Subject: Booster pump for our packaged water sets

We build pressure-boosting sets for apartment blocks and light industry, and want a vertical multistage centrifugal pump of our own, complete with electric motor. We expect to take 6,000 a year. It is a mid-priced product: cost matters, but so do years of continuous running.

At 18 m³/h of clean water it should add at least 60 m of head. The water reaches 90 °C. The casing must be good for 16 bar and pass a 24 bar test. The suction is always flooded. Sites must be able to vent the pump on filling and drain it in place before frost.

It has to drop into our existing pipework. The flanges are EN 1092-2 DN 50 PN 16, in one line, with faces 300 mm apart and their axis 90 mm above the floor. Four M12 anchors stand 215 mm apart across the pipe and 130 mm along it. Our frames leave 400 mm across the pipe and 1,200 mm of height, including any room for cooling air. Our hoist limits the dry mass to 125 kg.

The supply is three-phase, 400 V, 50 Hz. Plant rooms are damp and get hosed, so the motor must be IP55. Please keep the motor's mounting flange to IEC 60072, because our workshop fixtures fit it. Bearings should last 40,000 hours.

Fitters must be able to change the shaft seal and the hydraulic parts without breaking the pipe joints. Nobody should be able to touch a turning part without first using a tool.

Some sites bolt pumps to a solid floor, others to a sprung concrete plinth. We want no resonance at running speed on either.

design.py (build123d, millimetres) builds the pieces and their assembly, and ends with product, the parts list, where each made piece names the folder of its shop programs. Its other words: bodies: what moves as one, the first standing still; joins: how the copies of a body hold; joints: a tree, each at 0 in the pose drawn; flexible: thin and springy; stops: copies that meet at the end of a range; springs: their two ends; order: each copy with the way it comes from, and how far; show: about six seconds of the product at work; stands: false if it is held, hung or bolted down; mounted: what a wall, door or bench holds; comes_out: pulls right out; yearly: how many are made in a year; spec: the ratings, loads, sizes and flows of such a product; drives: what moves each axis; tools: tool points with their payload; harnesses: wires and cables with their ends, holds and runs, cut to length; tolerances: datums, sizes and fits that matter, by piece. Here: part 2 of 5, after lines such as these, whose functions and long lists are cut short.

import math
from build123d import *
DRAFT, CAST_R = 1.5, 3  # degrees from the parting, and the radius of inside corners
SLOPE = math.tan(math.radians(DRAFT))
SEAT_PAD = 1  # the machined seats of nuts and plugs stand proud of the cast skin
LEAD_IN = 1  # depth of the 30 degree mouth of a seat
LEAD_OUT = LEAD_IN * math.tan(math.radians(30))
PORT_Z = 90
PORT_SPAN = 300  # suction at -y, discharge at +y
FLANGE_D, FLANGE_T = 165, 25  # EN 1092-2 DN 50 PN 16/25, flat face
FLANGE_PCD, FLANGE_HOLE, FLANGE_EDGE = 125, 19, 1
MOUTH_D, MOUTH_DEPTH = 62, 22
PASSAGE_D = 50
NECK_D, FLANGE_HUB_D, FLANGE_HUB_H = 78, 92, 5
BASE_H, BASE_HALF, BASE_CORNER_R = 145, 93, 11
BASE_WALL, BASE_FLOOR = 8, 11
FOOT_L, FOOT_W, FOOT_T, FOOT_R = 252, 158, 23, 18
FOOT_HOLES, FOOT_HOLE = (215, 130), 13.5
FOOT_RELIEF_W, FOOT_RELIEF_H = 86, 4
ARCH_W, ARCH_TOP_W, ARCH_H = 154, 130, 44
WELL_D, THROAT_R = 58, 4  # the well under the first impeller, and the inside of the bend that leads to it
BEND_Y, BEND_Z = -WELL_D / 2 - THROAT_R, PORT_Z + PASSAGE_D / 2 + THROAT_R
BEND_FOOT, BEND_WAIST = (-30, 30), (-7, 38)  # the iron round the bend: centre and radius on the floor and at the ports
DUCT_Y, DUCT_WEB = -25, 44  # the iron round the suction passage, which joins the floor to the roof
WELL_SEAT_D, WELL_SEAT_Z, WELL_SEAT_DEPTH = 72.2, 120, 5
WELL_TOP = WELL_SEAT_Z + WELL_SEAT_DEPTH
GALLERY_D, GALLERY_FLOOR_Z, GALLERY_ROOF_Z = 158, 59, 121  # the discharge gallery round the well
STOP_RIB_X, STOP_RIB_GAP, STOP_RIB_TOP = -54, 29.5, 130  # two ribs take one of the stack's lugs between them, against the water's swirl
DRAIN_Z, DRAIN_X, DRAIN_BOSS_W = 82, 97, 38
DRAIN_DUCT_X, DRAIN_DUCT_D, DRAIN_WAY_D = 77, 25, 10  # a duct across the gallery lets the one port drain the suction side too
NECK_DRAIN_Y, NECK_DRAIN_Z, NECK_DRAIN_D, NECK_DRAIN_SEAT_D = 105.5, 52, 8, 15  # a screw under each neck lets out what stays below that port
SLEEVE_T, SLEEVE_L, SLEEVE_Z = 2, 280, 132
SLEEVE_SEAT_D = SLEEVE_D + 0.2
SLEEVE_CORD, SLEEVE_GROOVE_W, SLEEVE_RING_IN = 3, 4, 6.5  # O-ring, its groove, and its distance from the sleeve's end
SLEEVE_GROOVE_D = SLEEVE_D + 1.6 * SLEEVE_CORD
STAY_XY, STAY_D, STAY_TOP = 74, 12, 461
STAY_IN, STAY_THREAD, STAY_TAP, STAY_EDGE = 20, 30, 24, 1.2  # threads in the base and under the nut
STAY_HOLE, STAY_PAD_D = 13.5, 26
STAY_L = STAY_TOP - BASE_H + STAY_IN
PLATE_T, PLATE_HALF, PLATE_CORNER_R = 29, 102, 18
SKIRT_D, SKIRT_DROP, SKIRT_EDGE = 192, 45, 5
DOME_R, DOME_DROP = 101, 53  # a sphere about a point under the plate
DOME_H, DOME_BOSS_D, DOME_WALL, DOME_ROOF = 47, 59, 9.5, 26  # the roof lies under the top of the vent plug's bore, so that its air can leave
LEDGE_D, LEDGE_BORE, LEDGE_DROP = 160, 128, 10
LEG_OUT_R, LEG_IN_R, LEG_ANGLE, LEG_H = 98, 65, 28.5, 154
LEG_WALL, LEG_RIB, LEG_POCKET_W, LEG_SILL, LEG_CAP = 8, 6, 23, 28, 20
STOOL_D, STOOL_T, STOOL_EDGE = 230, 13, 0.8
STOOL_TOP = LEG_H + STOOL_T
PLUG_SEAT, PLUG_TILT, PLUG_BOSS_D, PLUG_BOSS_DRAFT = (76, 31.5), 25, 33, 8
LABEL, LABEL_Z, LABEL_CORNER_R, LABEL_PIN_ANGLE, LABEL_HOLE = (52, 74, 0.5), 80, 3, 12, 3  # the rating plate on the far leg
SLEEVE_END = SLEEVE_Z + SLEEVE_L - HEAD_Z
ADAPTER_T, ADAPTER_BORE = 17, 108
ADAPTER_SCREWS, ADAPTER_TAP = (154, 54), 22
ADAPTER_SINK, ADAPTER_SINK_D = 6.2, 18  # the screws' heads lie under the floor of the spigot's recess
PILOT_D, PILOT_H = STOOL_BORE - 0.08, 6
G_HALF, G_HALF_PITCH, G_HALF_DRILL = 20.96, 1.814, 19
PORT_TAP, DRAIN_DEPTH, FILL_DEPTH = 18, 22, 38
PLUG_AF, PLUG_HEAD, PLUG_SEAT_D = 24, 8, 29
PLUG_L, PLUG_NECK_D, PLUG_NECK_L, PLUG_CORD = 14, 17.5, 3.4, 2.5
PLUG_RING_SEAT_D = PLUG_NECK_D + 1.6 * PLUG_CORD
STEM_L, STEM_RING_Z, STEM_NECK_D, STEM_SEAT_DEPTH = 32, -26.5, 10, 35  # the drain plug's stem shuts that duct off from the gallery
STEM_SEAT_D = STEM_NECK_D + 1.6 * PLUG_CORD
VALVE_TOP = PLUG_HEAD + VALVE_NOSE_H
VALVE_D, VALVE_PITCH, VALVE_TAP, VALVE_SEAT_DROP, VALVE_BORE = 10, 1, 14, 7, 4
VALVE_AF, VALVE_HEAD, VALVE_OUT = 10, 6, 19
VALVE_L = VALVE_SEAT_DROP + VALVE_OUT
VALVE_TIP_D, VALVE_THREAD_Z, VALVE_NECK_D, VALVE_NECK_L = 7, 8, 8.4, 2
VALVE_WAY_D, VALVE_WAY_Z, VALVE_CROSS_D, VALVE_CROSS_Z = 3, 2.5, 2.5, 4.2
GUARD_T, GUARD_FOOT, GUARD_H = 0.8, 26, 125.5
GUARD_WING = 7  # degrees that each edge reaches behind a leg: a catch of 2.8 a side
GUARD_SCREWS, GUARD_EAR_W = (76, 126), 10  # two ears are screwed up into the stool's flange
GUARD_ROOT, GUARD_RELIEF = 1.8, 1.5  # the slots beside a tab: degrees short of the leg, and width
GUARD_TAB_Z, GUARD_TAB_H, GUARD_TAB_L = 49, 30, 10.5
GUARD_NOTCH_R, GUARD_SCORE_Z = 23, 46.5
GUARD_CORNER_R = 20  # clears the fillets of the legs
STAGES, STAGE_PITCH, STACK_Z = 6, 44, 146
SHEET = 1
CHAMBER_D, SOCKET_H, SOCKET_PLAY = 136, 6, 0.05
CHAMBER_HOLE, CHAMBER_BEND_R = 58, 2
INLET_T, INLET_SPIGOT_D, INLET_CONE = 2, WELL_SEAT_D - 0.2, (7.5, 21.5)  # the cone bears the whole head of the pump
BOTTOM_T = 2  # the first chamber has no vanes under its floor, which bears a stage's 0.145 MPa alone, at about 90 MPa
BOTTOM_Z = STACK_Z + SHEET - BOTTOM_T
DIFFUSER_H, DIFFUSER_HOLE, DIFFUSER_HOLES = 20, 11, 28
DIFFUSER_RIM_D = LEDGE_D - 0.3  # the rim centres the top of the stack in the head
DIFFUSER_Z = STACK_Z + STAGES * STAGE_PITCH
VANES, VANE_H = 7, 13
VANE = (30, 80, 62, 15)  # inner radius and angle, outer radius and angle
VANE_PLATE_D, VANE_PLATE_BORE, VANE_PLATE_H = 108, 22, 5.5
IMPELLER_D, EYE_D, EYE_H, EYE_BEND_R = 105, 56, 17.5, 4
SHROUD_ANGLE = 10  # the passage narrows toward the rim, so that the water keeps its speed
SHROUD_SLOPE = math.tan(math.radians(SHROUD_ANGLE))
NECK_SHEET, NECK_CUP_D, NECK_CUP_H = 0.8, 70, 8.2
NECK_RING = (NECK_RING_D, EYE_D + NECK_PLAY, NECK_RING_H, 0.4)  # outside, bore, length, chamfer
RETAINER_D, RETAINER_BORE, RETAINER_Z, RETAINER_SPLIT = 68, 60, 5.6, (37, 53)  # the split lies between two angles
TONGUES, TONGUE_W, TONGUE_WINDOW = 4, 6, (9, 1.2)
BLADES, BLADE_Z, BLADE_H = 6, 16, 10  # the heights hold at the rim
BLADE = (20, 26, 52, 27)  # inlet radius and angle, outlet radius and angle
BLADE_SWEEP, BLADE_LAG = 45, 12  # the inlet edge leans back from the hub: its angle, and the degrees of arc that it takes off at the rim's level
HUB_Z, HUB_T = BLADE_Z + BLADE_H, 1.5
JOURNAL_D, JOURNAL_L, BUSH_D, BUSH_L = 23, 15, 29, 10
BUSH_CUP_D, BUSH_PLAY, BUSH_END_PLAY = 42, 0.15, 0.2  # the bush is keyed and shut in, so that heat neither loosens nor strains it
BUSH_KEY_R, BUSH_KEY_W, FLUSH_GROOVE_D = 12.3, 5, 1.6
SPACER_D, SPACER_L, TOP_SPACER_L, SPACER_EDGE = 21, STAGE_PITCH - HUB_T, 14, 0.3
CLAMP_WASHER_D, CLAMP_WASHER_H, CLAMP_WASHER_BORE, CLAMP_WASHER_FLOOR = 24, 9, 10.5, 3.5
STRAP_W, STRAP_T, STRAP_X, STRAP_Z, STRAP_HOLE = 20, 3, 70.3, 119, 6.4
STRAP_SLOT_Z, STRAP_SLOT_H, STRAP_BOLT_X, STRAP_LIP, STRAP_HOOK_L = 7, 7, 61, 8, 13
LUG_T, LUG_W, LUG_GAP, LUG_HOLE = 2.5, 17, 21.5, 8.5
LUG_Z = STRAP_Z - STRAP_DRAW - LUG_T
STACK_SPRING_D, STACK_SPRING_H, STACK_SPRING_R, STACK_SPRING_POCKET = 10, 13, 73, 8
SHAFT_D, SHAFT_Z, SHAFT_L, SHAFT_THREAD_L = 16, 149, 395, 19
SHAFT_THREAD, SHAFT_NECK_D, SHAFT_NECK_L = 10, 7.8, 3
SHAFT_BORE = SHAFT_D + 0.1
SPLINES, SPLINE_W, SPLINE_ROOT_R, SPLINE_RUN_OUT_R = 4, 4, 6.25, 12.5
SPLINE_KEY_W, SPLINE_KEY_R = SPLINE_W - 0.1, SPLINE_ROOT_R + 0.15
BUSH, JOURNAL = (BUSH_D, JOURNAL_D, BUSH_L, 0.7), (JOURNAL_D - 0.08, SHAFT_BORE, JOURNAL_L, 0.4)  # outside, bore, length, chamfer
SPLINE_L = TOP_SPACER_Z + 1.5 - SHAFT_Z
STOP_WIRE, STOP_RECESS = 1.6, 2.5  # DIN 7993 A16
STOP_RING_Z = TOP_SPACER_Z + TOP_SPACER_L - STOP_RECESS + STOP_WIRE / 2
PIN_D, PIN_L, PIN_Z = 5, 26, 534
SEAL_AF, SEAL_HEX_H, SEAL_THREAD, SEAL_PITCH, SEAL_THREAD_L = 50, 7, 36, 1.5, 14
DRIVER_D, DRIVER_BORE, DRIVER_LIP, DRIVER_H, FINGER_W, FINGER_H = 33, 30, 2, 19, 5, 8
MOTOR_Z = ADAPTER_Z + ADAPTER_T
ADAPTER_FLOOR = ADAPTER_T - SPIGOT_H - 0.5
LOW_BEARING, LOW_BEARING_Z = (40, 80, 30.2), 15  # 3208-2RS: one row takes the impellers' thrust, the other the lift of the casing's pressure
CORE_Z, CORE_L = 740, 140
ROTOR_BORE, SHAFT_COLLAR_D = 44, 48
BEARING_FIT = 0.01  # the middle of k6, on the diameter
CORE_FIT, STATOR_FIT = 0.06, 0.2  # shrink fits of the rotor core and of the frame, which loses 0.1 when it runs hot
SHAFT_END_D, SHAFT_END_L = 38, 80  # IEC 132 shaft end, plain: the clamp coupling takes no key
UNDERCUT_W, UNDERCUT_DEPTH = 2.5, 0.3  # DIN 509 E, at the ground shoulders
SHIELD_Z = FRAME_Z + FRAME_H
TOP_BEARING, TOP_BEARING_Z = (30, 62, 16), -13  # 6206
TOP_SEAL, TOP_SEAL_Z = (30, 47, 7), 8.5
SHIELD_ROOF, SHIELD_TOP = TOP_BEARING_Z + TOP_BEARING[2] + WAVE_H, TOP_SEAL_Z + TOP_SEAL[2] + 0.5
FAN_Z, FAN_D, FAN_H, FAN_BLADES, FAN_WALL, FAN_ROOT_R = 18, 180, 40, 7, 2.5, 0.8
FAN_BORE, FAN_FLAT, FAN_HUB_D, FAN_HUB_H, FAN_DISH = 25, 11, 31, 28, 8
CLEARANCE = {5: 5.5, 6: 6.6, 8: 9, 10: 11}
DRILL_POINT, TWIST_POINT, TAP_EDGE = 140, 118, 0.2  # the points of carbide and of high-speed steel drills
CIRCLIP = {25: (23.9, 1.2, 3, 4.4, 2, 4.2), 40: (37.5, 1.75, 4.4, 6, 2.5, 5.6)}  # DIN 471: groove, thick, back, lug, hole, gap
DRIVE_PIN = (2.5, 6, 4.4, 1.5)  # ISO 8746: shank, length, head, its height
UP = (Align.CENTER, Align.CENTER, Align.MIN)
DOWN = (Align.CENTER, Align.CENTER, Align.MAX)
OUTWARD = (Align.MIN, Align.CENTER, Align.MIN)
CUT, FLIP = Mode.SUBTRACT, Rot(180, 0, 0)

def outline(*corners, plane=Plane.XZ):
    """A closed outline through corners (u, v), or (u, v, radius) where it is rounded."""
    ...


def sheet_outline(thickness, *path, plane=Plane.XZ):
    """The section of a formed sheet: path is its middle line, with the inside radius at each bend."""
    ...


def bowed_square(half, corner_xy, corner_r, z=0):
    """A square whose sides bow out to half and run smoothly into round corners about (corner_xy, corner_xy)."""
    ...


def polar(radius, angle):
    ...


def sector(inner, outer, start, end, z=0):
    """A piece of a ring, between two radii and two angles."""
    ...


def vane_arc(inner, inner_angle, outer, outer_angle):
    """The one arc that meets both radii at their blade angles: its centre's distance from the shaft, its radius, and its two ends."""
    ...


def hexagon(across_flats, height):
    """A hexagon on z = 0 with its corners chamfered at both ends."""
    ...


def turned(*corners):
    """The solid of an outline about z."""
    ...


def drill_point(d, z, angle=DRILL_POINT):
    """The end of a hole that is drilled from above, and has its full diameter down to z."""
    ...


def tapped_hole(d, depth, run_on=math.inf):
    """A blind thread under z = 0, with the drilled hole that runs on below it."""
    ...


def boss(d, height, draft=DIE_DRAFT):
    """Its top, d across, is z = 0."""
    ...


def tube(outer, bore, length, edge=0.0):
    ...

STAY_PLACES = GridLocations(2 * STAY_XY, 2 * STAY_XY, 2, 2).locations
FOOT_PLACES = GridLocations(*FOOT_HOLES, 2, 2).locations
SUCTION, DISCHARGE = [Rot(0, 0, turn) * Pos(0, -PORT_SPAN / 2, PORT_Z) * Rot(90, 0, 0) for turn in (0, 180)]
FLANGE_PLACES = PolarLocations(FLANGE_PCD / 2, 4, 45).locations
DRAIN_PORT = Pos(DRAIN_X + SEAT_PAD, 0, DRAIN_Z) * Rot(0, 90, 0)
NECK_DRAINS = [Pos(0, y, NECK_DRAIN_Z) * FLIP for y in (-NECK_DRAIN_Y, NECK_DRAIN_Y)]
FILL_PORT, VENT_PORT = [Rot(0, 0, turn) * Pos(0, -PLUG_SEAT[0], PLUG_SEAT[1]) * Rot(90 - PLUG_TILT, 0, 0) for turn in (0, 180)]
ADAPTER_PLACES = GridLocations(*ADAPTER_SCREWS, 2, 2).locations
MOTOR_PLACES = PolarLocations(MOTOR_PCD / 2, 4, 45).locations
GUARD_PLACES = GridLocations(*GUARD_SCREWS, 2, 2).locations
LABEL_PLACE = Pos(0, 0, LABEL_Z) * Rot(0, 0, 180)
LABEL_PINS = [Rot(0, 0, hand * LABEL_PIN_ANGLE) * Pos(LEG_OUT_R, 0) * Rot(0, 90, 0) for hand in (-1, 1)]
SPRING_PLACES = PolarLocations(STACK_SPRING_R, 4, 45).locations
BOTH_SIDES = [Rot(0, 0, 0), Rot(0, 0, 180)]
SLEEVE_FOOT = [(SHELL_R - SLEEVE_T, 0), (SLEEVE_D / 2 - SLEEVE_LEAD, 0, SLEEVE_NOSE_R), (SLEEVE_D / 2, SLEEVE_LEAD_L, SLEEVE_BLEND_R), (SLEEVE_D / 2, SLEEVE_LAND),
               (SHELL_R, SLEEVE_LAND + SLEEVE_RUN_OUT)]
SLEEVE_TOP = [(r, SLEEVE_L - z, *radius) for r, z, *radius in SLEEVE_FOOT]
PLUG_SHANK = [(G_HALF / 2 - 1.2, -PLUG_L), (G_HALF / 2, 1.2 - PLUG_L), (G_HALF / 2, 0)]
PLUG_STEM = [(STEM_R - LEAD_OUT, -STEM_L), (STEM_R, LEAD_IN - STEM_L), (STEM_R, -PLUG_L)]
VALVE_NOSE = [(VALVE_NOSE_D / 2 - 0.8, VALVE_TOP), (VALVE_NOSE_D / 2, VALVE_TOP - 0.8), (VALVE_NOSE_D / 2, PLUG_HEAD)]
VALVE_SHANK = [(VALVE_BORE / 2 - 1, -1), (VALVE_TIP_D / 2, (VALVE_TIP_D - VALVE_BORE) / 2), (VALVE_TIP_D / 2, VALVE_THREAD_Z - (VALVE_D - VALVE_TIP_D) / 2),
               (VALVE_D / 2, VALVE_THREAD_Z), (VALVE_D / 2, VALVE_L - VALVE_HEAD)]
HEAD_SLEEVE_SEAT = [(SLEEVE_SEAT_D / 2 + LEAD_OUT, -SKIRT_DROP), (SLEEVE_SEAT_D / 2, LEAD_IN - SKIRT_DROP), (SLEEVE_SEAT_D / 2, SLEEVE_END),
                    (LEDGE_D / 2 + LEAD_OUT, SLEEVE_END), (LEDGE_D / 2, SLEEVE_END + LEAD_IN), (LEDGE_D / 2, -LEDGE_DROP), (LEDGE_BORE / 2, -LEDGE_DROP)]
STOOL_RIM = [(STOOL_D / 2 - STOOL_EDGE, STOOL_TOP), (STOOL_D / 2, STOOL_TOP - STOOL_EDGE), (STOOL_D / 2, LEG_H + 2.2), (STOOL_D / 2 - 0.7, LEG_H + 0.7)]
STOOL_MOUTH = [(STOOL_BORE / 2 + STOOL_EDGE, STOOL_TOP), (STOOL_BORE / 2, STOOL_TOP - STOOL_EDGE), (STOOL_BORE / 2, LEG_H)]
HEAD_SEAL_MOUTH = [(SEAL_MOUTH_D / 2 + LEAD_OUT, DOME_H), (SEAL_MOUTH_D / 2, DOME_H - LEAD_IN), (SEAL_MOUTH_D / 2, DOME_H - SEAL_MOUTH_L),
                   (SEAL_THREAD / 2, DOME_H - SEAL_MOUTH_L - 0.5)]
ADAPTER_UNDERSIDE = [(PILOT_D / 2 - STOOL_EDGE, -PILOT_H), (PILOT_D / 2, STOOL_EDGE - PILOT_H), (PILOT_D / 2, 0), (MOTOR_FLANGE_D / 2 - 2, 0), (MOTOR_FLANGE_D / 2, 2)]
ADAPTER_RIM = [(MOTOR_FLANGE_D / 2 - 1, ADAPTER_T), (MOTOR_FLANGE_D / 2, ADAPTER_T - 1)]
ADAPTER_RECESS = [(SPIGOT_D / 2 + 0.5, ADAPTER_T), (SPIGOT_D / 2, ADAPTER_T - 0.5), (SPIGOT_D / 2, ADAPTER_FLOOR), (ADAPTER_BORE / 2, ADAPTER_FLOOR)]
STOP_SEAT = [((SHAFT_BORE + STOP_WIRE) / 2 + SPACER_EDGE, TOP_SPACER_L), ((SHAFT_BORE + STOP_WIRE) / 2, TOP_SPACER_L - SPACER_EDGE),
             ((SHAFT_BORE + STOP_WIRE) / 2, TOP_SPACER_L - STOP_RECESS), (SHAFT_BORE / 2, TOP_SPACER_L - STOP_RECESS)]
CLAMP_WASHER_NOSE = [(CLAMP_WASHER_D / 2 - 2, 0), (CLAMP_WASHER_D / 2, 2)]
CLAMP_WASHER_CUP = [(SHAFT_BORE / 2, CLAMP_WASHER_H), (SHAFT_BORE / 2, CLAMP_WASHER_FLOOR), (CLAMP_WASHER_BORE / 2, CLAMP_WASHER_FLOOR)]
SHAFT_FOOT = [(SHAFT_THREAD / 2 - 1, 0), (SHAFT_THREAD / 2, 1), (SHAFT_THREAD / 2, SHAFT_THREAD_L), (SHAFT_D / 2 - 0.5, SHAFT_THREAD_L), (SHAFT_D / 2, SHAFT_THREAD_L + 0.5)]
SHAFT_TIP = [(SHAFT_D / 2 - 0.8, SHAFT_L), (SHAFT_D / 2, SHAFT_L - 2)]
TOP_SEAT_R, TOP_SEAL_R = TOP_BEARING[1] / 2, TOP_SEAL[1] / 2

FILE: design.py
SHIELD_SEAL_SEAT = [(TOP_SEAL_R + LEAD_OUT, SHIELD_TOP), (TOP_SEAL_R, SHIELD_TOP - LEAD_IN), (TOP_SEAL_R, TOP_SEAL_Z)]
# the motor shaft's shoulders, from the flange's seat
LOW_SHOULDER, CORE_SHOULDER = LOW_BEARING_Z + LOW_BEARING[2], CORE_Z - MOTOR_Z
TOP_SHOULDER, FAN_SHOULDER = SHIELD_Z + TOP_BEARING_Z - MOTOR_Z, SHIELD_Z + FAN_Z - MOTOR_Z
MOTOR_SHAFT_TOP = FAN_SHOULDER + FAN_HUB_H + 5
LOW_JOURNAL_R, CORE_SEAT_R, TOP_JOURNAL_R = (LOW_BEARING[0] + BEARING_FIT) / 2, (ROTOR_BORE + CORE_FIT) / 2, (TOP_BEARING[0] + BEARING_FIT) / 2
DRIVE_END = [(SHAFT_END_D / 2 - 1, -SHAFT_END_L), (SHAFT_END_D / 2, 1 - SHAFT_END_L), (SHAFT_END_D / 2, 0), (LOW_JOURNAL_R - 0.4, 0), (LOW_JOURNAL_R, 1.5),
             (LOW_JOURNAL_R, LOW_SHOULDER), (SHAFT_COLLAR_D / 2, LOW_SHOULDER), (SHAFT_COLLAR_D / 2, CORE_SHOULDER)]
FAN_END = [(FAN_BORE / 2 - 1, MOTOR_SHAFT_TOP), (FAN_BORE / 2, MOTOR_SHAFT_TOP - 1), (FAN_BORE / 2, FAN_SHOULDER), (TOP_JOURNAL_R - 0.5, FAN_SHOULDER),
           (TOP_JOURNAL_R, FAN_SHOULDER - 1.5), (TOP_JOURNAL_R, TOP_SHOULDER), (SHAFT_END_D / 2, TOP_SHOULDER), (SHAFT_END_D / 2, CORE_SHOULDER + CORE_L + 9),
           (CORE_SEAT_R, CORE_SHOULDER + CORE_L + 1), (CORE_SEAT_R, CORE_SHOULDER)]
LOW_CLIP_W, FAN_CLIP_W = CIRCLIP[LOW_BEARING[0]][1] + 0.1, CIRCLIP[FAN_BORE][1] + 0.1
# grooves: the floor's radius, the lower flank, the width
DRIVE_END_GROOVES = [(CIRCLIP[LOW_BEARING[0]][0] / 2, LOW_BEARING_Z - LOW_CLIP_W, LOW_CLIP_W), (LOW_JOURNAL_R - UNDERCUT_DEPTH, LOW_SHOULDER - UNDERCUT_W, UNDERCUT_W)]
FAN_END_GROOVES = [(CIRCLIP[FAN_BORE][0] / 2, FAN_SHOULDER + FAN_HUB_H, FAN_CLIP_W), (TOP_JOURNAL_R - UNDERCUT_DEPTH, TOP_SHOULDER, UNDERCUT_W),
                   (CORE_SEAT_R - UNDERCUT_DEPTH, CORE_SHOULDER, UNDERCUT_W)]


# ================================================================ pressure casing
def plug_port(depth):
    """An ISO 228 G1/2 port under z = 0, with a smooth mouth for the plug's O-ring."""
    mouth = PLUG_RING_SEAT_D / 2
    return turned((0, 0), (mouth + LEAD_OUT / 2, 0), (mouth, -LEAD_IN / 2), (mouth, -PLUG_NECK_L), (G_HALF / 2, -PLUG_NECK_L), (G_HALF / 2, -PORT_TAP),
                  (G_HALF_DRILL / 2, -PORT_TAP), *drill_point(G_HALF_DRILL, -depth))


def drain_way():
    """From the floor of the drain port: the seat of the plug's stem, and the hole that runs on into the suction bend."""
    seat, mouth = STEM_SEAT_D / 2, -DRAIN_DEPTH
    floor = (DRAIN_WAY_D - STEM_SEAT_D) / 2 / math.tan(math.radians(DRILL_POINT / 2)) - STEM_SEAT_DEPTH
    return turned((0, mouth), (seat + 2 * LEAD_OUT, mouth), (seat, mouth - 2 * LEAD_IN), (seat, -STEM_SEAT_DEPTH), (DRAIN_WAY_D / 2, floor),
                  *drill_point(DRAIN_WAY_D, DRAIN_WAY_D - DRAIN_X))


def seat_pad(d, draft=11):
    """The raised seat of a nut or a plug, under z = 0."""
    return boss(d, SEAT_PAD, draft)


def base_passage(length):
    """It runs in from a flange's face at z = 0."""
    mouth, bore = MOUTH_D / 2, PASSAGE_D / 2
    return turned((0, 0), (mouth, 0), (mouth, -MOUTH_DEPTH, CAST_R), (bore, bore - mouth - MOUTH_DEPTH, CAST_R), (bore, -length), (0, -length))


def base_suction():
    """The passage from the suction flange, and the widening bend that turns the water up into the well."""
    with BuildPart() as room:
        for angle in range(0, 91, 15):
            d = WELL_D + (PASSAGE_D - WELL_D) * math.sin(math.radians(angle)) ** 2
            with BuildSketch(Pos(0, BEND_Y, BEND_Z) * Rot(-angle, 0, 0) * Pos(0, THROAT_R + d / 2)):
                Circle(d / 2)
        loft()
        with Locations((0, 0, BEND_Z)):
            Cylinder(WELL_D / 2, WELL_TOP - BEND_Z, align=UP)
        with Locations(SUCTION):
            add(base_passage(PORT_SPAN / 2 + BEND_Y))
    return room.part


def base_partition():
    """The gallery's floor, the iron round the suction passage and its bend, and the drain's duct."""
    wall, foot = BASE_WALL - 1, GALLERY_FLOOR_Z - BASE_WALL
    rim = (0, WELL_SEAT_D / 2 + wall)
    with BuildPart() as partition:
        for z, (y, radius) in ((foot, BEND_FOOT), (PORT_Z, BEND_WAIST), (WELL_SEAT_Z, rim), (BASE_H, rim)):
            with BuildSketch(Pos(0, y, z) * Rot(0, 0, 90)):
                Circle(radius)
        loft()
        with BuildSketch(Plane.XZ.offset(-DUCT_Y)) as duct:
            with Locations((0, PORT_Z)):
                Circle(PASSAGE_D / 2 + wall)
                Rectangle(DUCT_WEB, 2 * (PORT_Z - foot))
            corners = duct.vertices().group_by(Axis.Y)
            fillet(corners[1] + corners[-2], 2 * CAST_R)
        extrude(amount=BASE_HALF + DUCT_Y)
        split(bisect_by=Plane.XY.offset(WELL_TOP), keep=Keep.BOTTOM)
        fillet([edge for edge in partition.faces().filter_by(GeomType.BSPLINE).edges() if edge.bounding_box().size.Z > 0.1 and edge.center().Y < 0], CAST_R + 1)
        with Locations(Pos(DRAIN_DUCT_X, 0, DRAIN_Z) * Rot(0, 90, 0)):
            add(boss(DRAIN_DUCT_D, DRAIN_DUCT_X, DRAFT))
        fillet(partition.edges(Select.NEW), CAST_R)
        with Locations((0, 0, foot)):
            Box(2 * BASE_HALF, 2 * BASE_HALF, BASE_WALL, align=UP)
        floor = partition.faces().filter_by(Plane.XY).sort_by(Axis.Z)[1]
        fillet([edge for edge in floor.edges() if max(abs(edge.center().X), abs(edge.center().Y)) < BASE_HALF - 1], CAST_R)
    return partition.part


def stop_rib():
    with BuildPart() as rib:
        extrude(outline((-BASE_HALF, PORT_Z), (STOP_RIB_X, GALLERY_ROOF_Z - 3, 4), (STOP_RIB_X, STOP_RIB_TOP, 4), (-BASE_HALF, STOP_RIB_TOP)), BASE_WALL / 2, both=True)
        fillet(rib.faces().filter_by(Plane.XZ).edges().filter_by_position(Axis.X, 1 - BASE_HALF, 0), CAST_R)
    return rib.part


def base_gallery():
    """The room that gathers the water from the sleeve and leads it to the discharge flange."""
    with BuildPart() as room:
        extrude(bowed_square(BASE_HALF - BASE_WALL, STAY_XY - 26, 26, GALLERY_FLOOR_Z), GALLERY_ROOF_Z - GALLERY_FLOOR_Z, dir=(0, 0, 1))
        fillet(room.edges().filter_by(Plane.XY), CAST_R + 1)
        with Locations((0, 0, GALLERY_ROOF_Z)):
            Cylinder(GALLERY_D / 2, BASE_H - GALLERY_ROOF_Z, align=UP)
        with Locations(DISCHARGE):
            add(base_passage(PORT_SPAN / 2))
        add(base_partition(), mode=CUT)
        front = [room.faces().sort_by_distance((hand * DUCT_WEB, -BASE_HALF, PORT_Z))[0] for hand in (-1, 1)]
        fillet([edge for wall in front for edge in wall.edges() if abs(edge.center().X) < DUCT_WEB and edge.bounding_box().size.Z > 1], CAST_R - 0.5)
        with GridLocations(0, STOP_RIB_GAP + BASE_WALL, 1, 2):
            add(stop_rib(), mode=CUT)
    return room.part


def base_hollow():
    """The open room under the floor, with an arch below each flange and a relief across the feet."""
    with BuildPart() as room:
        extrude(bowed_square(BASE_HALF - BASE_WALL + 1, STAY_XY - 7, BASE_CORNER_R), GALLERY_FLOOR_Z - BASE_FLOOR, dir=(0, 0, 1), taper=DRAFT)
        fillet(room.edges().group_by(Axis.Z)[-1], CAST_R)
        extrude(outline((-ARCH_W / 2, 0), (ARCH_W / 2, 0), (ARCH_TOP_W / 2, ARCH_H, 12), (-ARCH_TOP_W / 2, ARCH_H, 12)), BASE_HALF + 2, both=True)
        wide, narrow = FOOT_RELIEF_W / 2, FOOT_RELIEF_W / 2 - FOOT_RELIEF_H
        extrude(outline((-wide, 0), (wide, 0), (narrow, FOOT_RELIEF_H, CAST_R), (-narrow, FOOT_RELIEF_H, CAST_R), plane=Plane.YZ), FOOT_L / 2 + 2, both=True)
    return room.part


def base_plan(z=0):
    return bowed_square(BASE_HALF, STAY_XY, BASE_CORNER_R, z)


def foot_plan():
    heel = STAY_XY + BASE_CORNER_R - 0.5
    return outline((STAY_XY, -heel), (FOOT_L / 2, -FOOT_W / 2, FOOT_R), (FOOT_L / 2, FOOT_W / 2, FOOT_R), (STAY_XY, heel), plane=Plane.XY)


def base_foot():
    """One foot, with the fillet in which it meets the wall."""
    with BuildPart() as foot:
        Box(2 * FOOT_L, 2 * FOOT_L, 2 * FOOT_T, align=UP)
        split(bisect_by=Plane((FOOT_HOLES[0] / 2, 0, FOOT_T), z_dir=(SLOPE, 0, 1)), keep=Keep.BOTTOM)
        extrude(base_plan(), 2 * FOOT_T, dir=(0, 0, 1))
        fillet(foot.faces().filter_by(lambda face: face.inner_wires())[0].inner_wires()[0].edges(), CAST_R)
        extrude(foot_plan(), 2 * FOOT_T, dir=(0, 0, 1), mode=Mode.INTERSECT)
    return foot.part


def base_nozzle():
    """A flange, with its face at z = 0, and its neck."""
    rim, hub, neck, length = FLANGE_D / 2, FLANGE_HUB_D / 2, NECK_D / 2, PORT_SPAN / 2 - STAY_XY
    return turned((0, 0), (rim - FLANGE_EDGE, 0), (rim, -FLANGE_EDGE), (rim, -FLANGE_T), (hub, -FLANGE_T), (hub, -FLANGE_T - FLANGE_HUB_H),
                  (neck, -FLANGE_T - FLANGE_HUB_H - 3, 5), (neck, -length), (0, -length))


def drain_boss():
    with BuildPart() as boss:
        with BuildSketch(Plane.YZ.offset(DRAIN_X)):
            with Locations((0, (DRAIN_Z + FOOT_T) / 2 - 1)):
                SlotCenterToCenter(DRAIN_Z - FOOT_T + 2, DRAIN_BOSS_W, rotation=90)
        extrude(amount=BASE_WALL, dir=(-1, 0, 0), taper=-2 * DRAFT)
        fillet(boss.faces().sort_by(Axis.X)[-1].edges(), CAST_R)
        with Locations(DRAIN_PORT):
            add(seat_pad(PLUG_SEAT_D))
    return boss.part


def base_body():
    """The outside of the base; it leaves the sand to both sides of x = 0."""
    with BuildPart() as body:
        extrude(base_plan(), BASE_H, dir=(0, 0, 1))
        with Locations(SUCTION, DISCHARGE):
            add(base_nozzle())
        fillet(body.edges(Select.NEW), CAST_R + 1)
        with Locations(BOTH_SIDES):
            add(base_foot())
        add(drain_boss())
        fillet(body.edges(Select.NEW), 2)
    return body.part


def make_base():
    with BuildPart() as base:
        add(base_body())
        for room in (base_hollow(), base_gallery(), base_suction()):
            add(room, mode=CUT)
        with Locations(SUCTION, DISCHARGE), Locations(FLANGE_PLACES):
            Cylinder(FLANGE_HOLE / 2, FLANGE_T, align=DOWN, mode=CUT)
        for seat, floor, top in ((SLEEVE_SEAT_D / 2, SLEEVE_Z, BASE_H), (WELL_SEAT_D / 2, WELL_SEAT_Z, WELL_TOP)):
            revolve(outline((0, floor), (seat, floor), (seat, top - LEAD_IN), (seat + LEAD_OUT, top), (0, top)), Axis.Z, mode=CUT)
        with Locations((0, 0, SLEEVE_Z + SLEEVE_RING_IN)):
            Cylinder(SLEEVE_GROOVE_D / 2, SLEEVE_GROOVE_W, mode=CUT)
        with Locations((0, 0, BASE_H)), Locations(STAY_PLACES):
            add(tapped_hole(STAY_D, STAY_TAP), mode=CUT)
        with Locations(FOOT_PLACES):
            Hole(FOOT_HOLE / 2)
        with Locations(DRAIN_PORT):
            add([plug_port(DRAIN_DEPTH), drain_way()], mode=CUT)
        with Locations(NECK_DRAINS):  # each has a spot-faced seat
            Cylinder(NECK_DRAIN_D / 2, PORT_Z - NECK_DRAIN_Z, align=DOWN, mode=CUT)
            Cylinder(NECK_DRAIN_SEAT_D / 2, 3, align=UP, mode=CUT)
    return base.part


def make_sleeve():
    return turned(*SLEEVE_FOOT, *SLEEVE_TOP[::-1])


def make_staybolt():
    with BuildPart() as bolt:
        Cylinder(STAY_D / 2, STAY_L, align=UP)
        chamfer(bolt.edges().filter_by(GeomType.CIRCLE), STAY_EDGE)
    return bolt.part


def head_dome(radius, foot, top):
    with BuildPart() as dome:
        with Locations(Pos(0, 0, -DOME_DROP) * Rot(0, 0, 50)):
            Sphere(radius)
        with Locations((0, 0, foot)):
            Cylinder(2 * radius, top - foot, align=UP, mode=Mode.INTERSECT)
    return dome.part


def plug_boss():
    """Its seat is z = 0, and an apron runs from it down to the plate."""
    with BuildPart() as boss:
        with BuildSketch(Plane.XY.offset(-SEAT_PAD)):
            SlotCenterPoint((0, -DOME_H / 2), (0, 0), PLUG_BOSS_D)
        extrude(amount=PLUG_BOSS_D, dir=(0, 0, -1), taper=-PLUG_BOSS_DRAFT)
        fillet(boss.faces().sort_by(Axis.Z)[-1].edges(), 1.5)
        add(seat_pad(PLUG_SEAT_D))
    return boss.part


def leg_pockets():
    """Two pockets in a leg's inner side leave three ribs; their floors shed water onto the dome."""
    start = LEG_IN_R - 8
    with BuildPart() as pockets:
        with BuildSketch(Plane.YZ.offset(start)):
            with Locations((LEG_RIB / 2, LEG_SILL)):
                Rectangle(LEG_POCKET_W, LEG_H - LEG_CAP - LEG_SILL, align=Align.MIN)
        extrude(amount=LEG_OUT_R - start, taper=DRAFT)
        Cylinder(LEG_OUT_R - LEG_WALL, LEG_H, align=UP, mode=Mode.INTERSECT)
        fillet(pockets.edges().filter_by_position(Axis.X, start + 1, LEG_OUT_R), CAST_R + 1)
        mirror(about=Plane.XZ)
    return pockets.part


def head_leg():
    """One leg of the motor stool."""
    with BuildPart() as leg:
        extrude(sector(LEG_IN_R, LEG_OUT_R, -LEG_ANGLE, LEG_ANGLE, -1), LEG_H + STOOL_T / 2, dir=(0, 0, 1))
        fillet(leg.edges().filter_by(Axis.Z), 1.5)
    return leg.part


def head_room():
    """The water room under the dome."""
    with BuildPart() as room:
        with Locations((0, 0, -SKIRT_DROP)):
            Cylinder(LEDGE_BORE / 2, SKIRT_DROP + DOME_H, align=UP)
        add(head_dome(DOME_R - DOME_WALL, -SKIRT_DROP, DOME_ROOF), mode=Mode.INTERSECT)
        fillet(room.edges().filter_by(Plane.XY).filter_by_position(Axis.Z, 0, DOME_H), 3 * CAST_R)
    return room.part


def head_body():
    """The outside of the head: skirt, plate, dome with two plug bosses, legs and top flange. It leaves the sand to both sides of x = 0."""
    skirt, beyond = SKIRT_D / 2, 1.25 * PLATE_HALF
    with BuildPart() as body:
        add(head_dome(DOME_R, -1, DOME_H - 1))
        Cone(DOME_BOSS_D / 2 + SLOPE * DOME_H, DOME_BOSS_D / 2, DOME_H, align=UP)
        revolve(outline((0, -SKIRT_DROP), (skirt - SKIRT_EDGE, -SKIRT_DROP), (skirt, SKIRT_EDGE - SKIRT_DROP, 4), (skirt, -PLATE_T - 1, CAST_R),
                        (beyond, 0.5 - PLATE_T), (beyond, 0), (0, 0)), Axis.Z)
        fillet(body.faces().filter_by(GeomType.SPHERE).edges().filter_by(Plane.XY), CAST_R + 1)
        revolve(outline(*STOOL_MOUTH, (LEG_OUT_R + CAST_R + 1, LEG_H), *STOOL_RIM[::-1]), Axis.Z)
        with Locations(BOTH_SIDES):
            add(head_leg())
        flanks = body.faces().filter_by(lambda face: face.bounding_box().size.Z > LEG_H / 2)
        fillet(flanks.edges().filter_by(lambda edge: edge.bounding_box().size.Z < LEG_H / 2), CAST_R)
        extrude(bowed_square(PLATE_HALF + 30, STAY_XY, PLATE_CORNER_R + 30) - bowed_square(PLATE_HALF, STAY_XY, PLATE_CORNER_R), SKIRT_DROP, dir=(0, 0, -1), mode=CUT)
        with Locations(BOTH_SIDES):
            add(leg_pockets(), mode=CUT)
        with Locations(FILL_PORT, VENT_PORT):
            add(plug_boss())
        fillet(body.edges(Select.NEW), CAST_R)
        with Locations((0, 0, SEAT_PAD)), Locations(STAY_PLACES):
            add(seat_pad(STAY_PAD_D, 60))
    return body.part


def make_head():
    with BuildPart() as head:
        add(head_body())
        add(head_room(), mode=CUT)
        revolve(outline((0, -SKIRT_DROP), *HEAD_SLEEVE_SEAT, (0, -LEDGE_DROP)), Axis.Z, mode=CUT)
        with Locations((0, 0, SLEEVE_END - SLEEVE_RING_IN)):
            Cylinder(SLEEVE_GROOVE_D / 2, SLEEVE_GROOVE_W, mode=CUT)
        revolve(outline((0, DOME_H), *HEAD_SEAL_MOUTH, (SEAL_THREAD / 2, 0), (0, 0)), Axis.Z, mode=CUT)
        with Locations((0, 0, SEAT_PAD)), Locations(STAY_PLACES):
            Cylinder(STAY_HOLE / 2, SKIRT_DROP, align=DOWN, mode=CUT)
        with Locations((0, 0, -LEDGE_DROP)), Locations(SPRING_PLACES):
            Cylinder(STACK_SPRING_D / 2, STACK_SPRING_POCKET, align=UP, mode=CUT)
        with Locations((0, 0, STOOL_TOP)), Locations(ADAPTER_PLACES):
            add(tapped_hole(10, ADAPTER_TAP), mode=CUT)
        with Locations((0, 0, STOOL_TOP)), Locations(GUARD_PLACES):
            Hole(5 / 2, STOOL_T)
        with Locations(FILL_PORT, VENT_PORT):
            add(plug_port(FILL_DEPTH), mode=CUT)
        with Locations(LABEL_PLACE), Locations(LABEL_PINS):
            Hole(DRIVE_PIN[0] / 2, LEG_WALL + 1)
    return head.part


def make_rating_plate():
    """Curved to the leg; the origin lies on the pump's axis."""
    with BuildPart() as plate:
        extrude(sector(LEG_OUT_R, LEG_OUT_R + LABEL[2], -LEG_ANGLE, LEG_ANGLE), LABEL[1], both=True)
        with BuildSketch(Plane.YZ):
            RectangleRounded(*LABEL[:2], LABEL_CORNER_R)
        extrude(amount=2 * LEG_OUT_R, mode=Mode.INTERSECT)
        with Locations(LABEL_PINS):
            Hole(LABEL_HOLE / 2)
    return plate.part


def make_motor_adapter():
    with BuildPart() as adapter:
        revolve(outline((ADAPTER_BORE / 2, -PILOT_H), *ADAPTER_UNDERSIDE, *ADAPTER_RIM[::-1], *ADAPTER_RECESS), Axis.Z)
        with Locations((0, 0, ADAPTER_FLOOR)), Locations(ADAPTER_PLACES):
            CounterBoreHole(CLEARANCE[10] / 2, ADAPTER_SINK_D / 2, ADAPTER_SINK)
        with Locations(MOTOR_PLACES):
            Hole(12 / 2)
    return adapter.part


def make_filling_plug():
    with BuildPart() as plug:
        revolve(outline((0, -PLUG_L), *PLUG_SHANK, (0, 0)), Axis.Z)
        with Locations((0, 0, -PLUG_NECK_L)):
            add(tube(PLUG_AF, PLUG_NECK_D, PLUG_NECK_L), mode=CUT)
        add(hexagon(PLUG_AF, PLUG_HEAD))
    return plug.part


def make_valve_plug():
    """The vent plug: a filling plug with a seat for the valve screw."""
    with BuildPart() as plug:
        add(make_filling_plug())
        revolve(outline((0, VALVE_TOP), *VALVE_NOSE, (0, PLUG_HEAD)), Axis.Z)
        with Locations((0, 0, VALVE_TOP)):
            CounterBoreHole(VALVE_BORE / 2, (VALVE_D - VALVE_PITCH) / 2, VALVE_TOP + VALVE_SEAT_DROP)
            Cylinder(VALVE_D / 2, VALVE_TAP, align=DOWN, mode=CUT)
    return plug.part


def make_drain_plug():
    """A vent plug with a stem; its screw lets off the suction side, and taken out it drains both sides."""
    with BuildPart() as plug:
        add(make_valve_plug())
        revolve(outline((VALVE_BORE / 2, -STEM_L), *PLUG_STEM, (VALVE_BORE / 2, -PLUG_L)), Axis.Z)
        with Locations((0, 0, STEM_RING_Z - PLUG_NECK_L / 2)):
            add(tube(PLUG_AF, STEM_NECK_D, PLUG_NECK_L), mode=CUT)
    return plug.part

def make_valve_screw():
    """Its cone shuts the plug's bore at z = 0; opened, water passes the cross hole and leaves through the head."""
    shoulder = VALVE_L - VALVE_HEAD
    with BuildPart() as screw:
        revolve(outline((0, VALVE_SHANK[0][1]), *VALVE_SHANK, (0, shoulder)), Axis.Z)
        with Locations((0, 0, shoulder - VALVE_NECK_L)):
            add(tube(2 * VALVE_D, VALVE_NECK_D, VALVE_NECK_L), mode=CUT)
        with Locations((0, 0, shoulder)):
            add(hexagon(VALVE_AF, VALVE_HEAD))
        revolve(outline((0, VALVE_L), (VALVE_WAY_D / 2, VALVE_L), *drill_point(VALVE_WAY_D, VALVE_WAY_Z)), Axis.Z, mode=CUT)
        with Locations(Pos(0, 0, VALVE_CROSS_Z) * Rot(90, 0, 0)):
            Hole(VALVE_CROSS_D / 2)
    return screw.part


def guard_tab(length, z):
    """The section of a tab, which is lanced from the guard's edge and bent outward."""
    inner = LEG_IN_R - GUARD_T
    with BuildSketch(Plane.XY.offset(z).rotated((0, 0, -LEG_ANGLE))) as tab:
        add(sector(inner, LEG_IN_R, -GUARD_ROOT, 0))
        with Locations((LEG_IN_R + length, 0)):
            Rectangle(length + GUARD_T / 2, GUARD_T, align=Align.MAX)
        fillet(tab.vertices().sort_by_distance((LEG_IN_R, -GUARD_T, 0))[0], GUARD_T)
        fillet(tab.vertices().sort_by_distance((inner, 0, 0))[0], 2 * GUARD_T)
    return tab.sketch


def guard_ear():
    """It is flanged outward from the guard's upper edge, and lies under the stool's flange."""
    middle, top = LEG_IN_R - GUARD_T / 2, LEG_H - GUARD_FOOT - GUARD_T / 2
    with BuildPart() as ear:
        revolve(sheet_outline(GUARD_T, (middle, GUARD_H), (middle, top, GUARD_T), (LEG_OUT_R, top)), Axis.Z)
        with BuildSketch(), Locations((GUARD_SCREWS[0] / 2, -GUARD_SCREWS[1] / 2)):
            with Locations((0, -GUARD_EAR_W / 2)):
                RectangleRounded(GUARD_EAR_W, LEG_IN_R / 2, GUARD_RELIEF, align=(Align.CENTER, Align.MIN))
            Circle(CLEARANCE[5] / 2, mode=CUT)
        extrude(amount=LEG_H, mode=Mode.INTERSECT)
    return ear.part


def make_coupling_guard():
    """Its edges spring in behind the legs, a tab at each side lies on the leg's face, and two screws fix it, so that it takes a tool to open."""
    inner = LEG_IN_R - GUARD_T
    with BuildPart() as guard:
        extrude(sector(inner, LEG_IN_R, -90, 0), GUARD_H, dir=(0, 0, 1))
        with BuildSketch(Plane.YZ), Locations((polar(LEG_IN_R, GUARD_WING - LEG_ANGLE)[1], 0)):
            RectangleRounded(2 * LEG_IN_R, GUARD_H, GUARD_CORNER_R, align=(Align.MAX, Align.MIN))
        extrude(amount=LEG_OUT_R, mode=Mode.INTERSECT)
        extrude(sector(inner - 1, LEG_IN_R + 1, -LEG_ANGLE - GUARD_ROOT, 0, GUARD_TAB_Z - GUARD_RELIEF), GUARD_TAB_H + 2 * GUARD_RELIEF, dir=(0, 0, 1), mode=CUT)
        extrude(guard_tab(GUARD_TAB_L, GUARD_TAB_Z), GUARD_TAB_H, dir=(0, 0, 1))
        add(guard_ear())
        mirror(about=Plane.YZ)
        with Locations(Rot(90, 0, 0)):
            Cylinder(GUARD_NOTCH_R, 2 * LEG_IN_R, align=UP, mode=CUT)
        with Locations((0, 0, GUARD_SCORE_Z)):
            add(tube(2 * LEG_IN_R + 2, 2 * LEG_IN_R - 0.3, 0.6), mode=CUT)
    return guard.part


# ================================================================ chamber stack
WALL_R = (CHAMBER_D - SHEET) / 2


def socket_path(z, thickness=SHEET, next_thickness=SHEET):
    """The joggled rim in which the next chamber's rounded corner seats, with its underside at z."""
    wall, step, corner = (CHAMBER_D - thickness) / 2, thickness + SOCKET_PLAY, CHAMBER_BEND_R + next_thickness
    drop = math.sqrt((corner + 2 * thickness) ** 2 - (corner + thickness) ** 2)  # between the centres of the two bends that touch
    start = z + corner - drop + 1.5 * thickness * math.tan(math.radians(22.5))
    return (wall, start, thickness), (wall + step, start + step, thickness), (wall + step, z + SOCKET_H)


def shroud_z(radius):
    """The cone of the front shroud on which the blades stand; its rim is z = 0."""
    return SHROUD_SLOPE * (radius - IMPELLER_D / 2)


SPIGOT_R, INLET_WALL_R = (INLET_SPIGOT_D - INLET_T) / 2, (CHAMBER_D - INLET_T) / 2
COLLAR_R, EYE_R, NECK_CUP_R = (VANE_PLATE_BORE + SHEET) / 2, (EYE_D - SHEET) / 2, (NECK_CUP_D - NECK_SHEET) / 2
BUSH_CUP_R, BUSH_LIP_Z = (BUSH_D + BUSH_PLAY + SHEET) / 2, BUSH_L + BUSH_END_PLAY - SHEET / 2
STRAP_BACK, STRAP_HOOK_Z = STRAP_X - STRAP_BOLT_X + STRAP_T / 2, DIFFUSER_Z + STRAP_SLOT_Z - STRAP_Z + STRAP_T / 2
INLET_SLOPE, LUG_R = (INLET_CONE[1] - INLET_CONE[0]) / (INLET_WALL_R - SPIGOT_R), math.hypot(STRAP_BOLT_X, LUG_GAP / 2)
LUG_SLOPE = INLET_SLOPE * STRAP_BOLT_X / LUG_R
LUG_H = WELL_SEAT_Z + INLET_CONE[0] - INLET_T / 2 * math.hypot(1, INLET_SLOPE) + INLET_SLOPE * (LUG_R - SPIGOT_R) - LUG_Z
BEARING_DISC = (VANE_PLATE_D, BUSH_D + 2 * BUSH_PLAY, 2, BUSH_KEY_R, BUSH_KEY_W)
IMPELLER_DISC = (IMPELLER_D, SHAFT_BORE, SPLINES, SPLINE_KEY_R, SPLINE_KEY_W)
# middle lines of the pressings, from the centre hole to the rim
FLOOR_PATH = [(CHAMBER_HOLE / 2, SHEET / 2), (WALL_R, SHEET / 2, CHAMBER_BEND_R)]
CHAMBER_PATH = [*FLOOR_PATH, *socket_path(STAGE_PITCH)]
BOTTOM_PATH = [(CHAMBER_HOLE / 2, BOTTOM_T / 2), ((CHAMBER_D - BOTTOM_T) / 2, BOTTOM_T / 2, CHAMBER_BEND_R), *socket_path(STACK_Z + STAGE_PITCH - BOTTOM_Z, BOTTOM_T)]
DIFFUSER_PATH = [*FLOOR_PATH, (WALL_R, DIFFUSER_H - SHEET / 2, CHAMBER_BEND_R), (DIFFUSER_RIM_D / 2, DIFFUSER_H - SHEET / 2)]
INLET_PATH = [(CHAMBER_HOLE / 2, INLET_T / 2), (SPIGOT_R, INLET_T / 2, INLET_T), (SPIGOT_R, INLET_CONE[0], INLET_T), (INLET_WALL_R, INLET_CONE[1], INLET_T),
              *socket_path(BOTTOM_Z - WELL_SEAT_Z, INLET_T, BOTTOM_T)]
VANE_PLATE_PATH = [(COLLAR_R, VANE_PLATE_H), (COLLAR_R, SHEET / 2, 4), (VANE_PLATE_D / 2, SHEET / 2)]
BUSH_CUP_PATH = [(JOURNAL_D / 2 + 0.75, BUSH_LIP_Z), (BUSH_CUP_R, BUSH_LIP_Z, 1), (BUSH_CUP_R, SHEET / 2, 1.5), (BUSH_CUP_D / 2, SHEET / 2)]
NECK_CUP_PATH = [(CHAMBER_HOLE / 2, NECK_SHEET / 2), (NECK_CUP_R, NECK_SHEET / 2, NECK_SHEET), (NECK_CUP_R, NECK_CUP_H)]
SHROUD_SAG = SHEET / 2 / math.cos(math.radians(SHROUD_ANGLE))
SHROUD_PATH = [(EYE_R, -EYE_H), (EYE_R, shroud_z(EYE_R) - SHROUD_SAG, EYE_BEND_R), (IMPELLER_D / 2, -SHROUD_SAG)]
DIFFUSER_PORTS = [Rot(0, 0, angle) * Pos(WALL_R, 0, DIFFUSER_H / 2) * Rot(0, 90, 0)
                  for angle in [(k + 0.5) * 360 / DIFFUSER_HOLES for k in range(DIFFUSER_HOLES)] if 15 < angle % 180 < 165]


def pressing(thickness, path):
    with BuildPart() as shell:
        revolve(sheet_outline(thickness, *path), Axis.Z)
    return shell.part


def make_chamber():
    return pressing(SHEET, CHAMBER_PATH)


def make_bottom_chamber():
    return pressing(BOTTOM_T, BOTTOM_PATH)


def make_inlet_part():
    return pressing(INLET_T, INLET_PATH)


def make_top_diffuser():
    with BuildPart() as diffuser:
        add(pressing(SHEET, DIFFUSER_PATH))
        with Locations(DIFFUSER_PORTS):
            Cylinder(DIFFUSER_HOLE / 2, 6, mode=CUT)
        with Locations([side * Pos(WALL_R, 0, STRAP_SLOT_Z) for side in BOTH_SIDES]):
            Box(6, STRAP_W + 1, STRAP_SLOT_H, align=UP, mode=CUT)
    return diffuser.part


def curved_strip(arc, height):
    _, radius, start, end = vane_arc(*arc)
    with BuildPart() as strip:
        extrude(sector(radius - SHEET / 2, radius + SHEET / 2, start, end), height, dir=(0, 0, 1))
    return strip.part


def make_return_vane():
    return curved_strip(VANE, VANE_H)


def make_vane_plate():
    return pressing(SHEET, VANE_PLATE_PATH)


def keyed_disc(outer, bore, keys, key_r, key_w):
    """A disc whose keys stand into its bore as far as key_r."""
    with BuildSketch() as disc:
        Circle(outer / 2)
        Circle(bore / 2, mode=CUT)
        with PolarLocations(key_r, keys):
            Rectangle(bore / 2, key_w, align=(Align.MIN, Align.CENTER))
    return disc.sketch


def make_bearing_plate():
    """The vane plate over the first impeller; two keys carry the bearing bush and keep it from turning."""
    with BuildPart() as plate:
        extrude(keyed_disc(*BEARING_DISC), SHEET)
    return plate.part


def bush_grooves():
    """Two notches for the plate's keys, and two grooves that flush the bore."""
    with BuildPart() as grooves:
        Box(2 * BUSH_D, BUSH_KEY_W + 0.2, 2 * SHEET)
        with PolarLocations(JOURNAL_D / 2, 2, 90):
            Cylinder(FLUSH_GROOVE_D / 2, 3 * BUSH_L)
    return grooves.part


def make_bearing_bush():
    with BuildPart() as bush:
        add(tube(*BUSH))
        add(bush_grooves(), mode=CUT)
    return bush.part


def make_bush_cup():
    """Centred on a mandrel and welded to the bearing plate, over the bush."""
    return pressing(SHEET, BUSH_CUP_PATH)


def make_bearing_journal():
    return tube(*JOURNAL)


def make_neck_cup():
    with BuildPart() as cup:
        add(pressing(NECK_SHEET, NECK_CUP_PATH))
        with Locations((0, 0, RETAINER_Z)), PolarLocations(NECK_CUP_R, TONGUES):
            Box(4 * NECK_SHEET, *TONGUE_WINDOW, align=UP, mode=CUT)
    return cup.part


def make_neck_ring():
    return tube(*NECK_RING)


def make_neck_retainer():
    """A split ring whose tongues spring into the cup's windows; the neck ring floats under it, and can be renewed."""
    with BuildPart() as retainer:
        with BuildSketch():
            add(sector(RETAINER_BORE / 2, RETAINER_D / 2, RETAINER_SPLIT[1], RETAINER_SPLIT[0] + 360))
            with PolarLocations(NECK_CUP_D / 2, TONGUES):
                Rectangle(NECK_CUP_D - RETAINER_D, TONGUE_W, align=(Align.MAX, Align.CENTER))
        extrude(amount=NECK_SHEET)
    return retainer.part


def make_front_shroud():
    return pressing(SHEET, SHROUD_PATH)


def make_impeller_blade():
    """The origin is the centre of its arc. Its lower edge follows the front shroud, and its swept, bevelled inlet edge reaches into the eye."""
    centre, radius, tail, nose = vane_arc(*BLADE)
    with BuildPart() as blade:
        with Locations((0, 0, shroud_z(0))):
            add(curved_strip(BLADE, BLADE_H - shroud_z(0)))
        with Locations((-centre, 0)):
            add(turned((0, -EYE_H), (0, shroud_z(0)), (IMPELLER_D, shroud_z(IMPELLER_D)), (IMPELLER_D, -EYE_H)), mode=CUT)
        with Locations(Pos(*polar(radius, nose - BLADE_LAG)) * Rot(0, 0, (tail + nose) / 2) * Rot(-BLADE_SWEEP, 0, 0)):
            Box(radius, 2 * BLADE_H, 4 * BLADE_H, align=(Align.CENTER, Align.MIN, Align.CENTER), mode=CUT)
    return blade.part


def make_back_shroud():
    with BuildPart() as shroud:
        extrude(keyed_disc(*IMPELLER_DISC), HUB_T)
    return shroud.part


def make_spacer():
    return tube(SPACER_D, SHAFT_BORE, SPACER_L, SPACER_EDGE)


def make_short_spacer():
    return tube(SPACER_D, SHAFT_BORE, SPACER_L - JOURNAL_L, SPACER_EDGE)


def make_top_spacer():
    """Its recess shuts the stop ring into the shaft's groove."""
    with BuildPart() as spacer:
        add(tube(SPACER_D, SHAFT_BORE, TOP_SPACER_L, SPACER_EDGE))
        revolve(outline((0, TOP_SPACER_L), *STOP_SEAT, (0, TOP_SPACER_L - STOP_RECESS)), Axis.Z, mode=CUT)
    return spacer.part


def make_clamp_washer():
    return turned((CLAMP_WASHER_BORE / 2, 0), *CLAMP_WASHER_NOSE, (CLAMP_WASHER_D / 2, CLAMP_WASHER_H), *CLAMP_WASHER_CUP)


def spline_groove():
    """It runs out on the cutter's radius, under the top spacer."""
    with BuildPart() as groove:
        with BuildSketch(Plane.XZ), Locations((SPLINE_ROOT_R + SPLINE_RUN_OUT_R, SPLINE_L / 2)):
            SlotCenterToCenter(SPLINE_L, 2 * SPLINE_RUN_OUT_R, rotation=90)
        extrude(amount=SPLINE_W / 2, both=True)
    return groove.part


def make_pump_shaft():
    with BuildPart() as shaft:
        revolve(outline((0, 0), *SHAFT_FOOT, *SHAFT_TIP[::-1], (0, SHAFT_L)), Axis.Z)
        with Locations((0, 0, SHAFT_THREAD_L - SHAFT_NECK_L)):
            add(tube(SHAFT_D, SHAFT_NECK_D, SHAFT_NECK_L), mode=CUT)
        with PolarLocations(0, SPLINES):
            add(spline_groove(), mode=CUT)
        with Locations((0, 0, STOP_RING_Z - SHAFT_Z)):
            Torus(SHAFT_D / 2, STOP_WIRE / 2, mode=CUT)
        with Locations(Pos(0, 0, PIN_Z - SHAFT_Z) * Rot(90, 0, 0)):
            Hole(PIN_D / 2)
    return shaft.part


def make_strap():
    """Hooked into the top diffuser and bolted to the lug, it draws the stack together. The origin is on the bolt's axis, under the foot."""
    path = [(-STRAP_LIP, STRAP_T / 2), (STRAP_BACK, STRAP_T / 2, STRAP_T), (STRAP_BACK, STRAP_HOOK_Z, STRAP_T), (STRAP_BACK - STRAP_HOOK_L, STRAP_HOOK_Z)]
    with BuildPart() as strap:
        extrude(sheet_outline(STRAP_T, *path), STRAP_W / 2, both=True)
        Cylinder(STRAP_HOLE / 2, STRAP_T, align=UP, mode=CUT)
    return strap.part


def make_strap_lug():
    """A stirrup whose legs are cut to the slope of the inlet part."""
    leg = (LUG_GAP + LUG_T) / 2
    with BuildPart() as lug:
        extrude(sheet_outline(LUG_T, (-leg, LUG_H + 5), (-leg, LUG_T / 2, LUG_T), (leg, LUG_T / 2, LUG_T), (leg, LUG_H + 5), plane=Plane.YZ), LUG_W / 2, both=True)
        split(bisect_by=Plane((0, 0, LUG_H), z_dir=(-LUG_SLOPE, 0, 1)), keep=Keep.BOTTOM)
        Hole(LUG_HOLE / 2)
    return lug.part


def make_stack_spring():
    """A rubber stud, drawn at its free height; its middle grips the pocket in the head."""
    r = STACK_SPRING_D / 2
    with BuildPart() as spring:
        revolve(outline((0, 0), (r - 1, 0), (r + 0.1, STACK_SPRING_H / 2 - 1.5), (r + 0.1, STACK_SPRING_H / 2 + 1.5), (r - 1, STACK_SPRING_H), (0, STACK_SPRING_H)), Axis.Z)
    return spring.part


# ================================================================ cartridge seal and coupling
def finger_gaps(height):
    """What is milled off a ring's end to leave two fingers."""
    with BuildPart() as gaps:
        with PolarLocations(FINGER_W / 2, 2, 90):
            Box(SEAL_THREAD, SEAL_THREAD, height, align=OUTWARD)
    return gaps.part
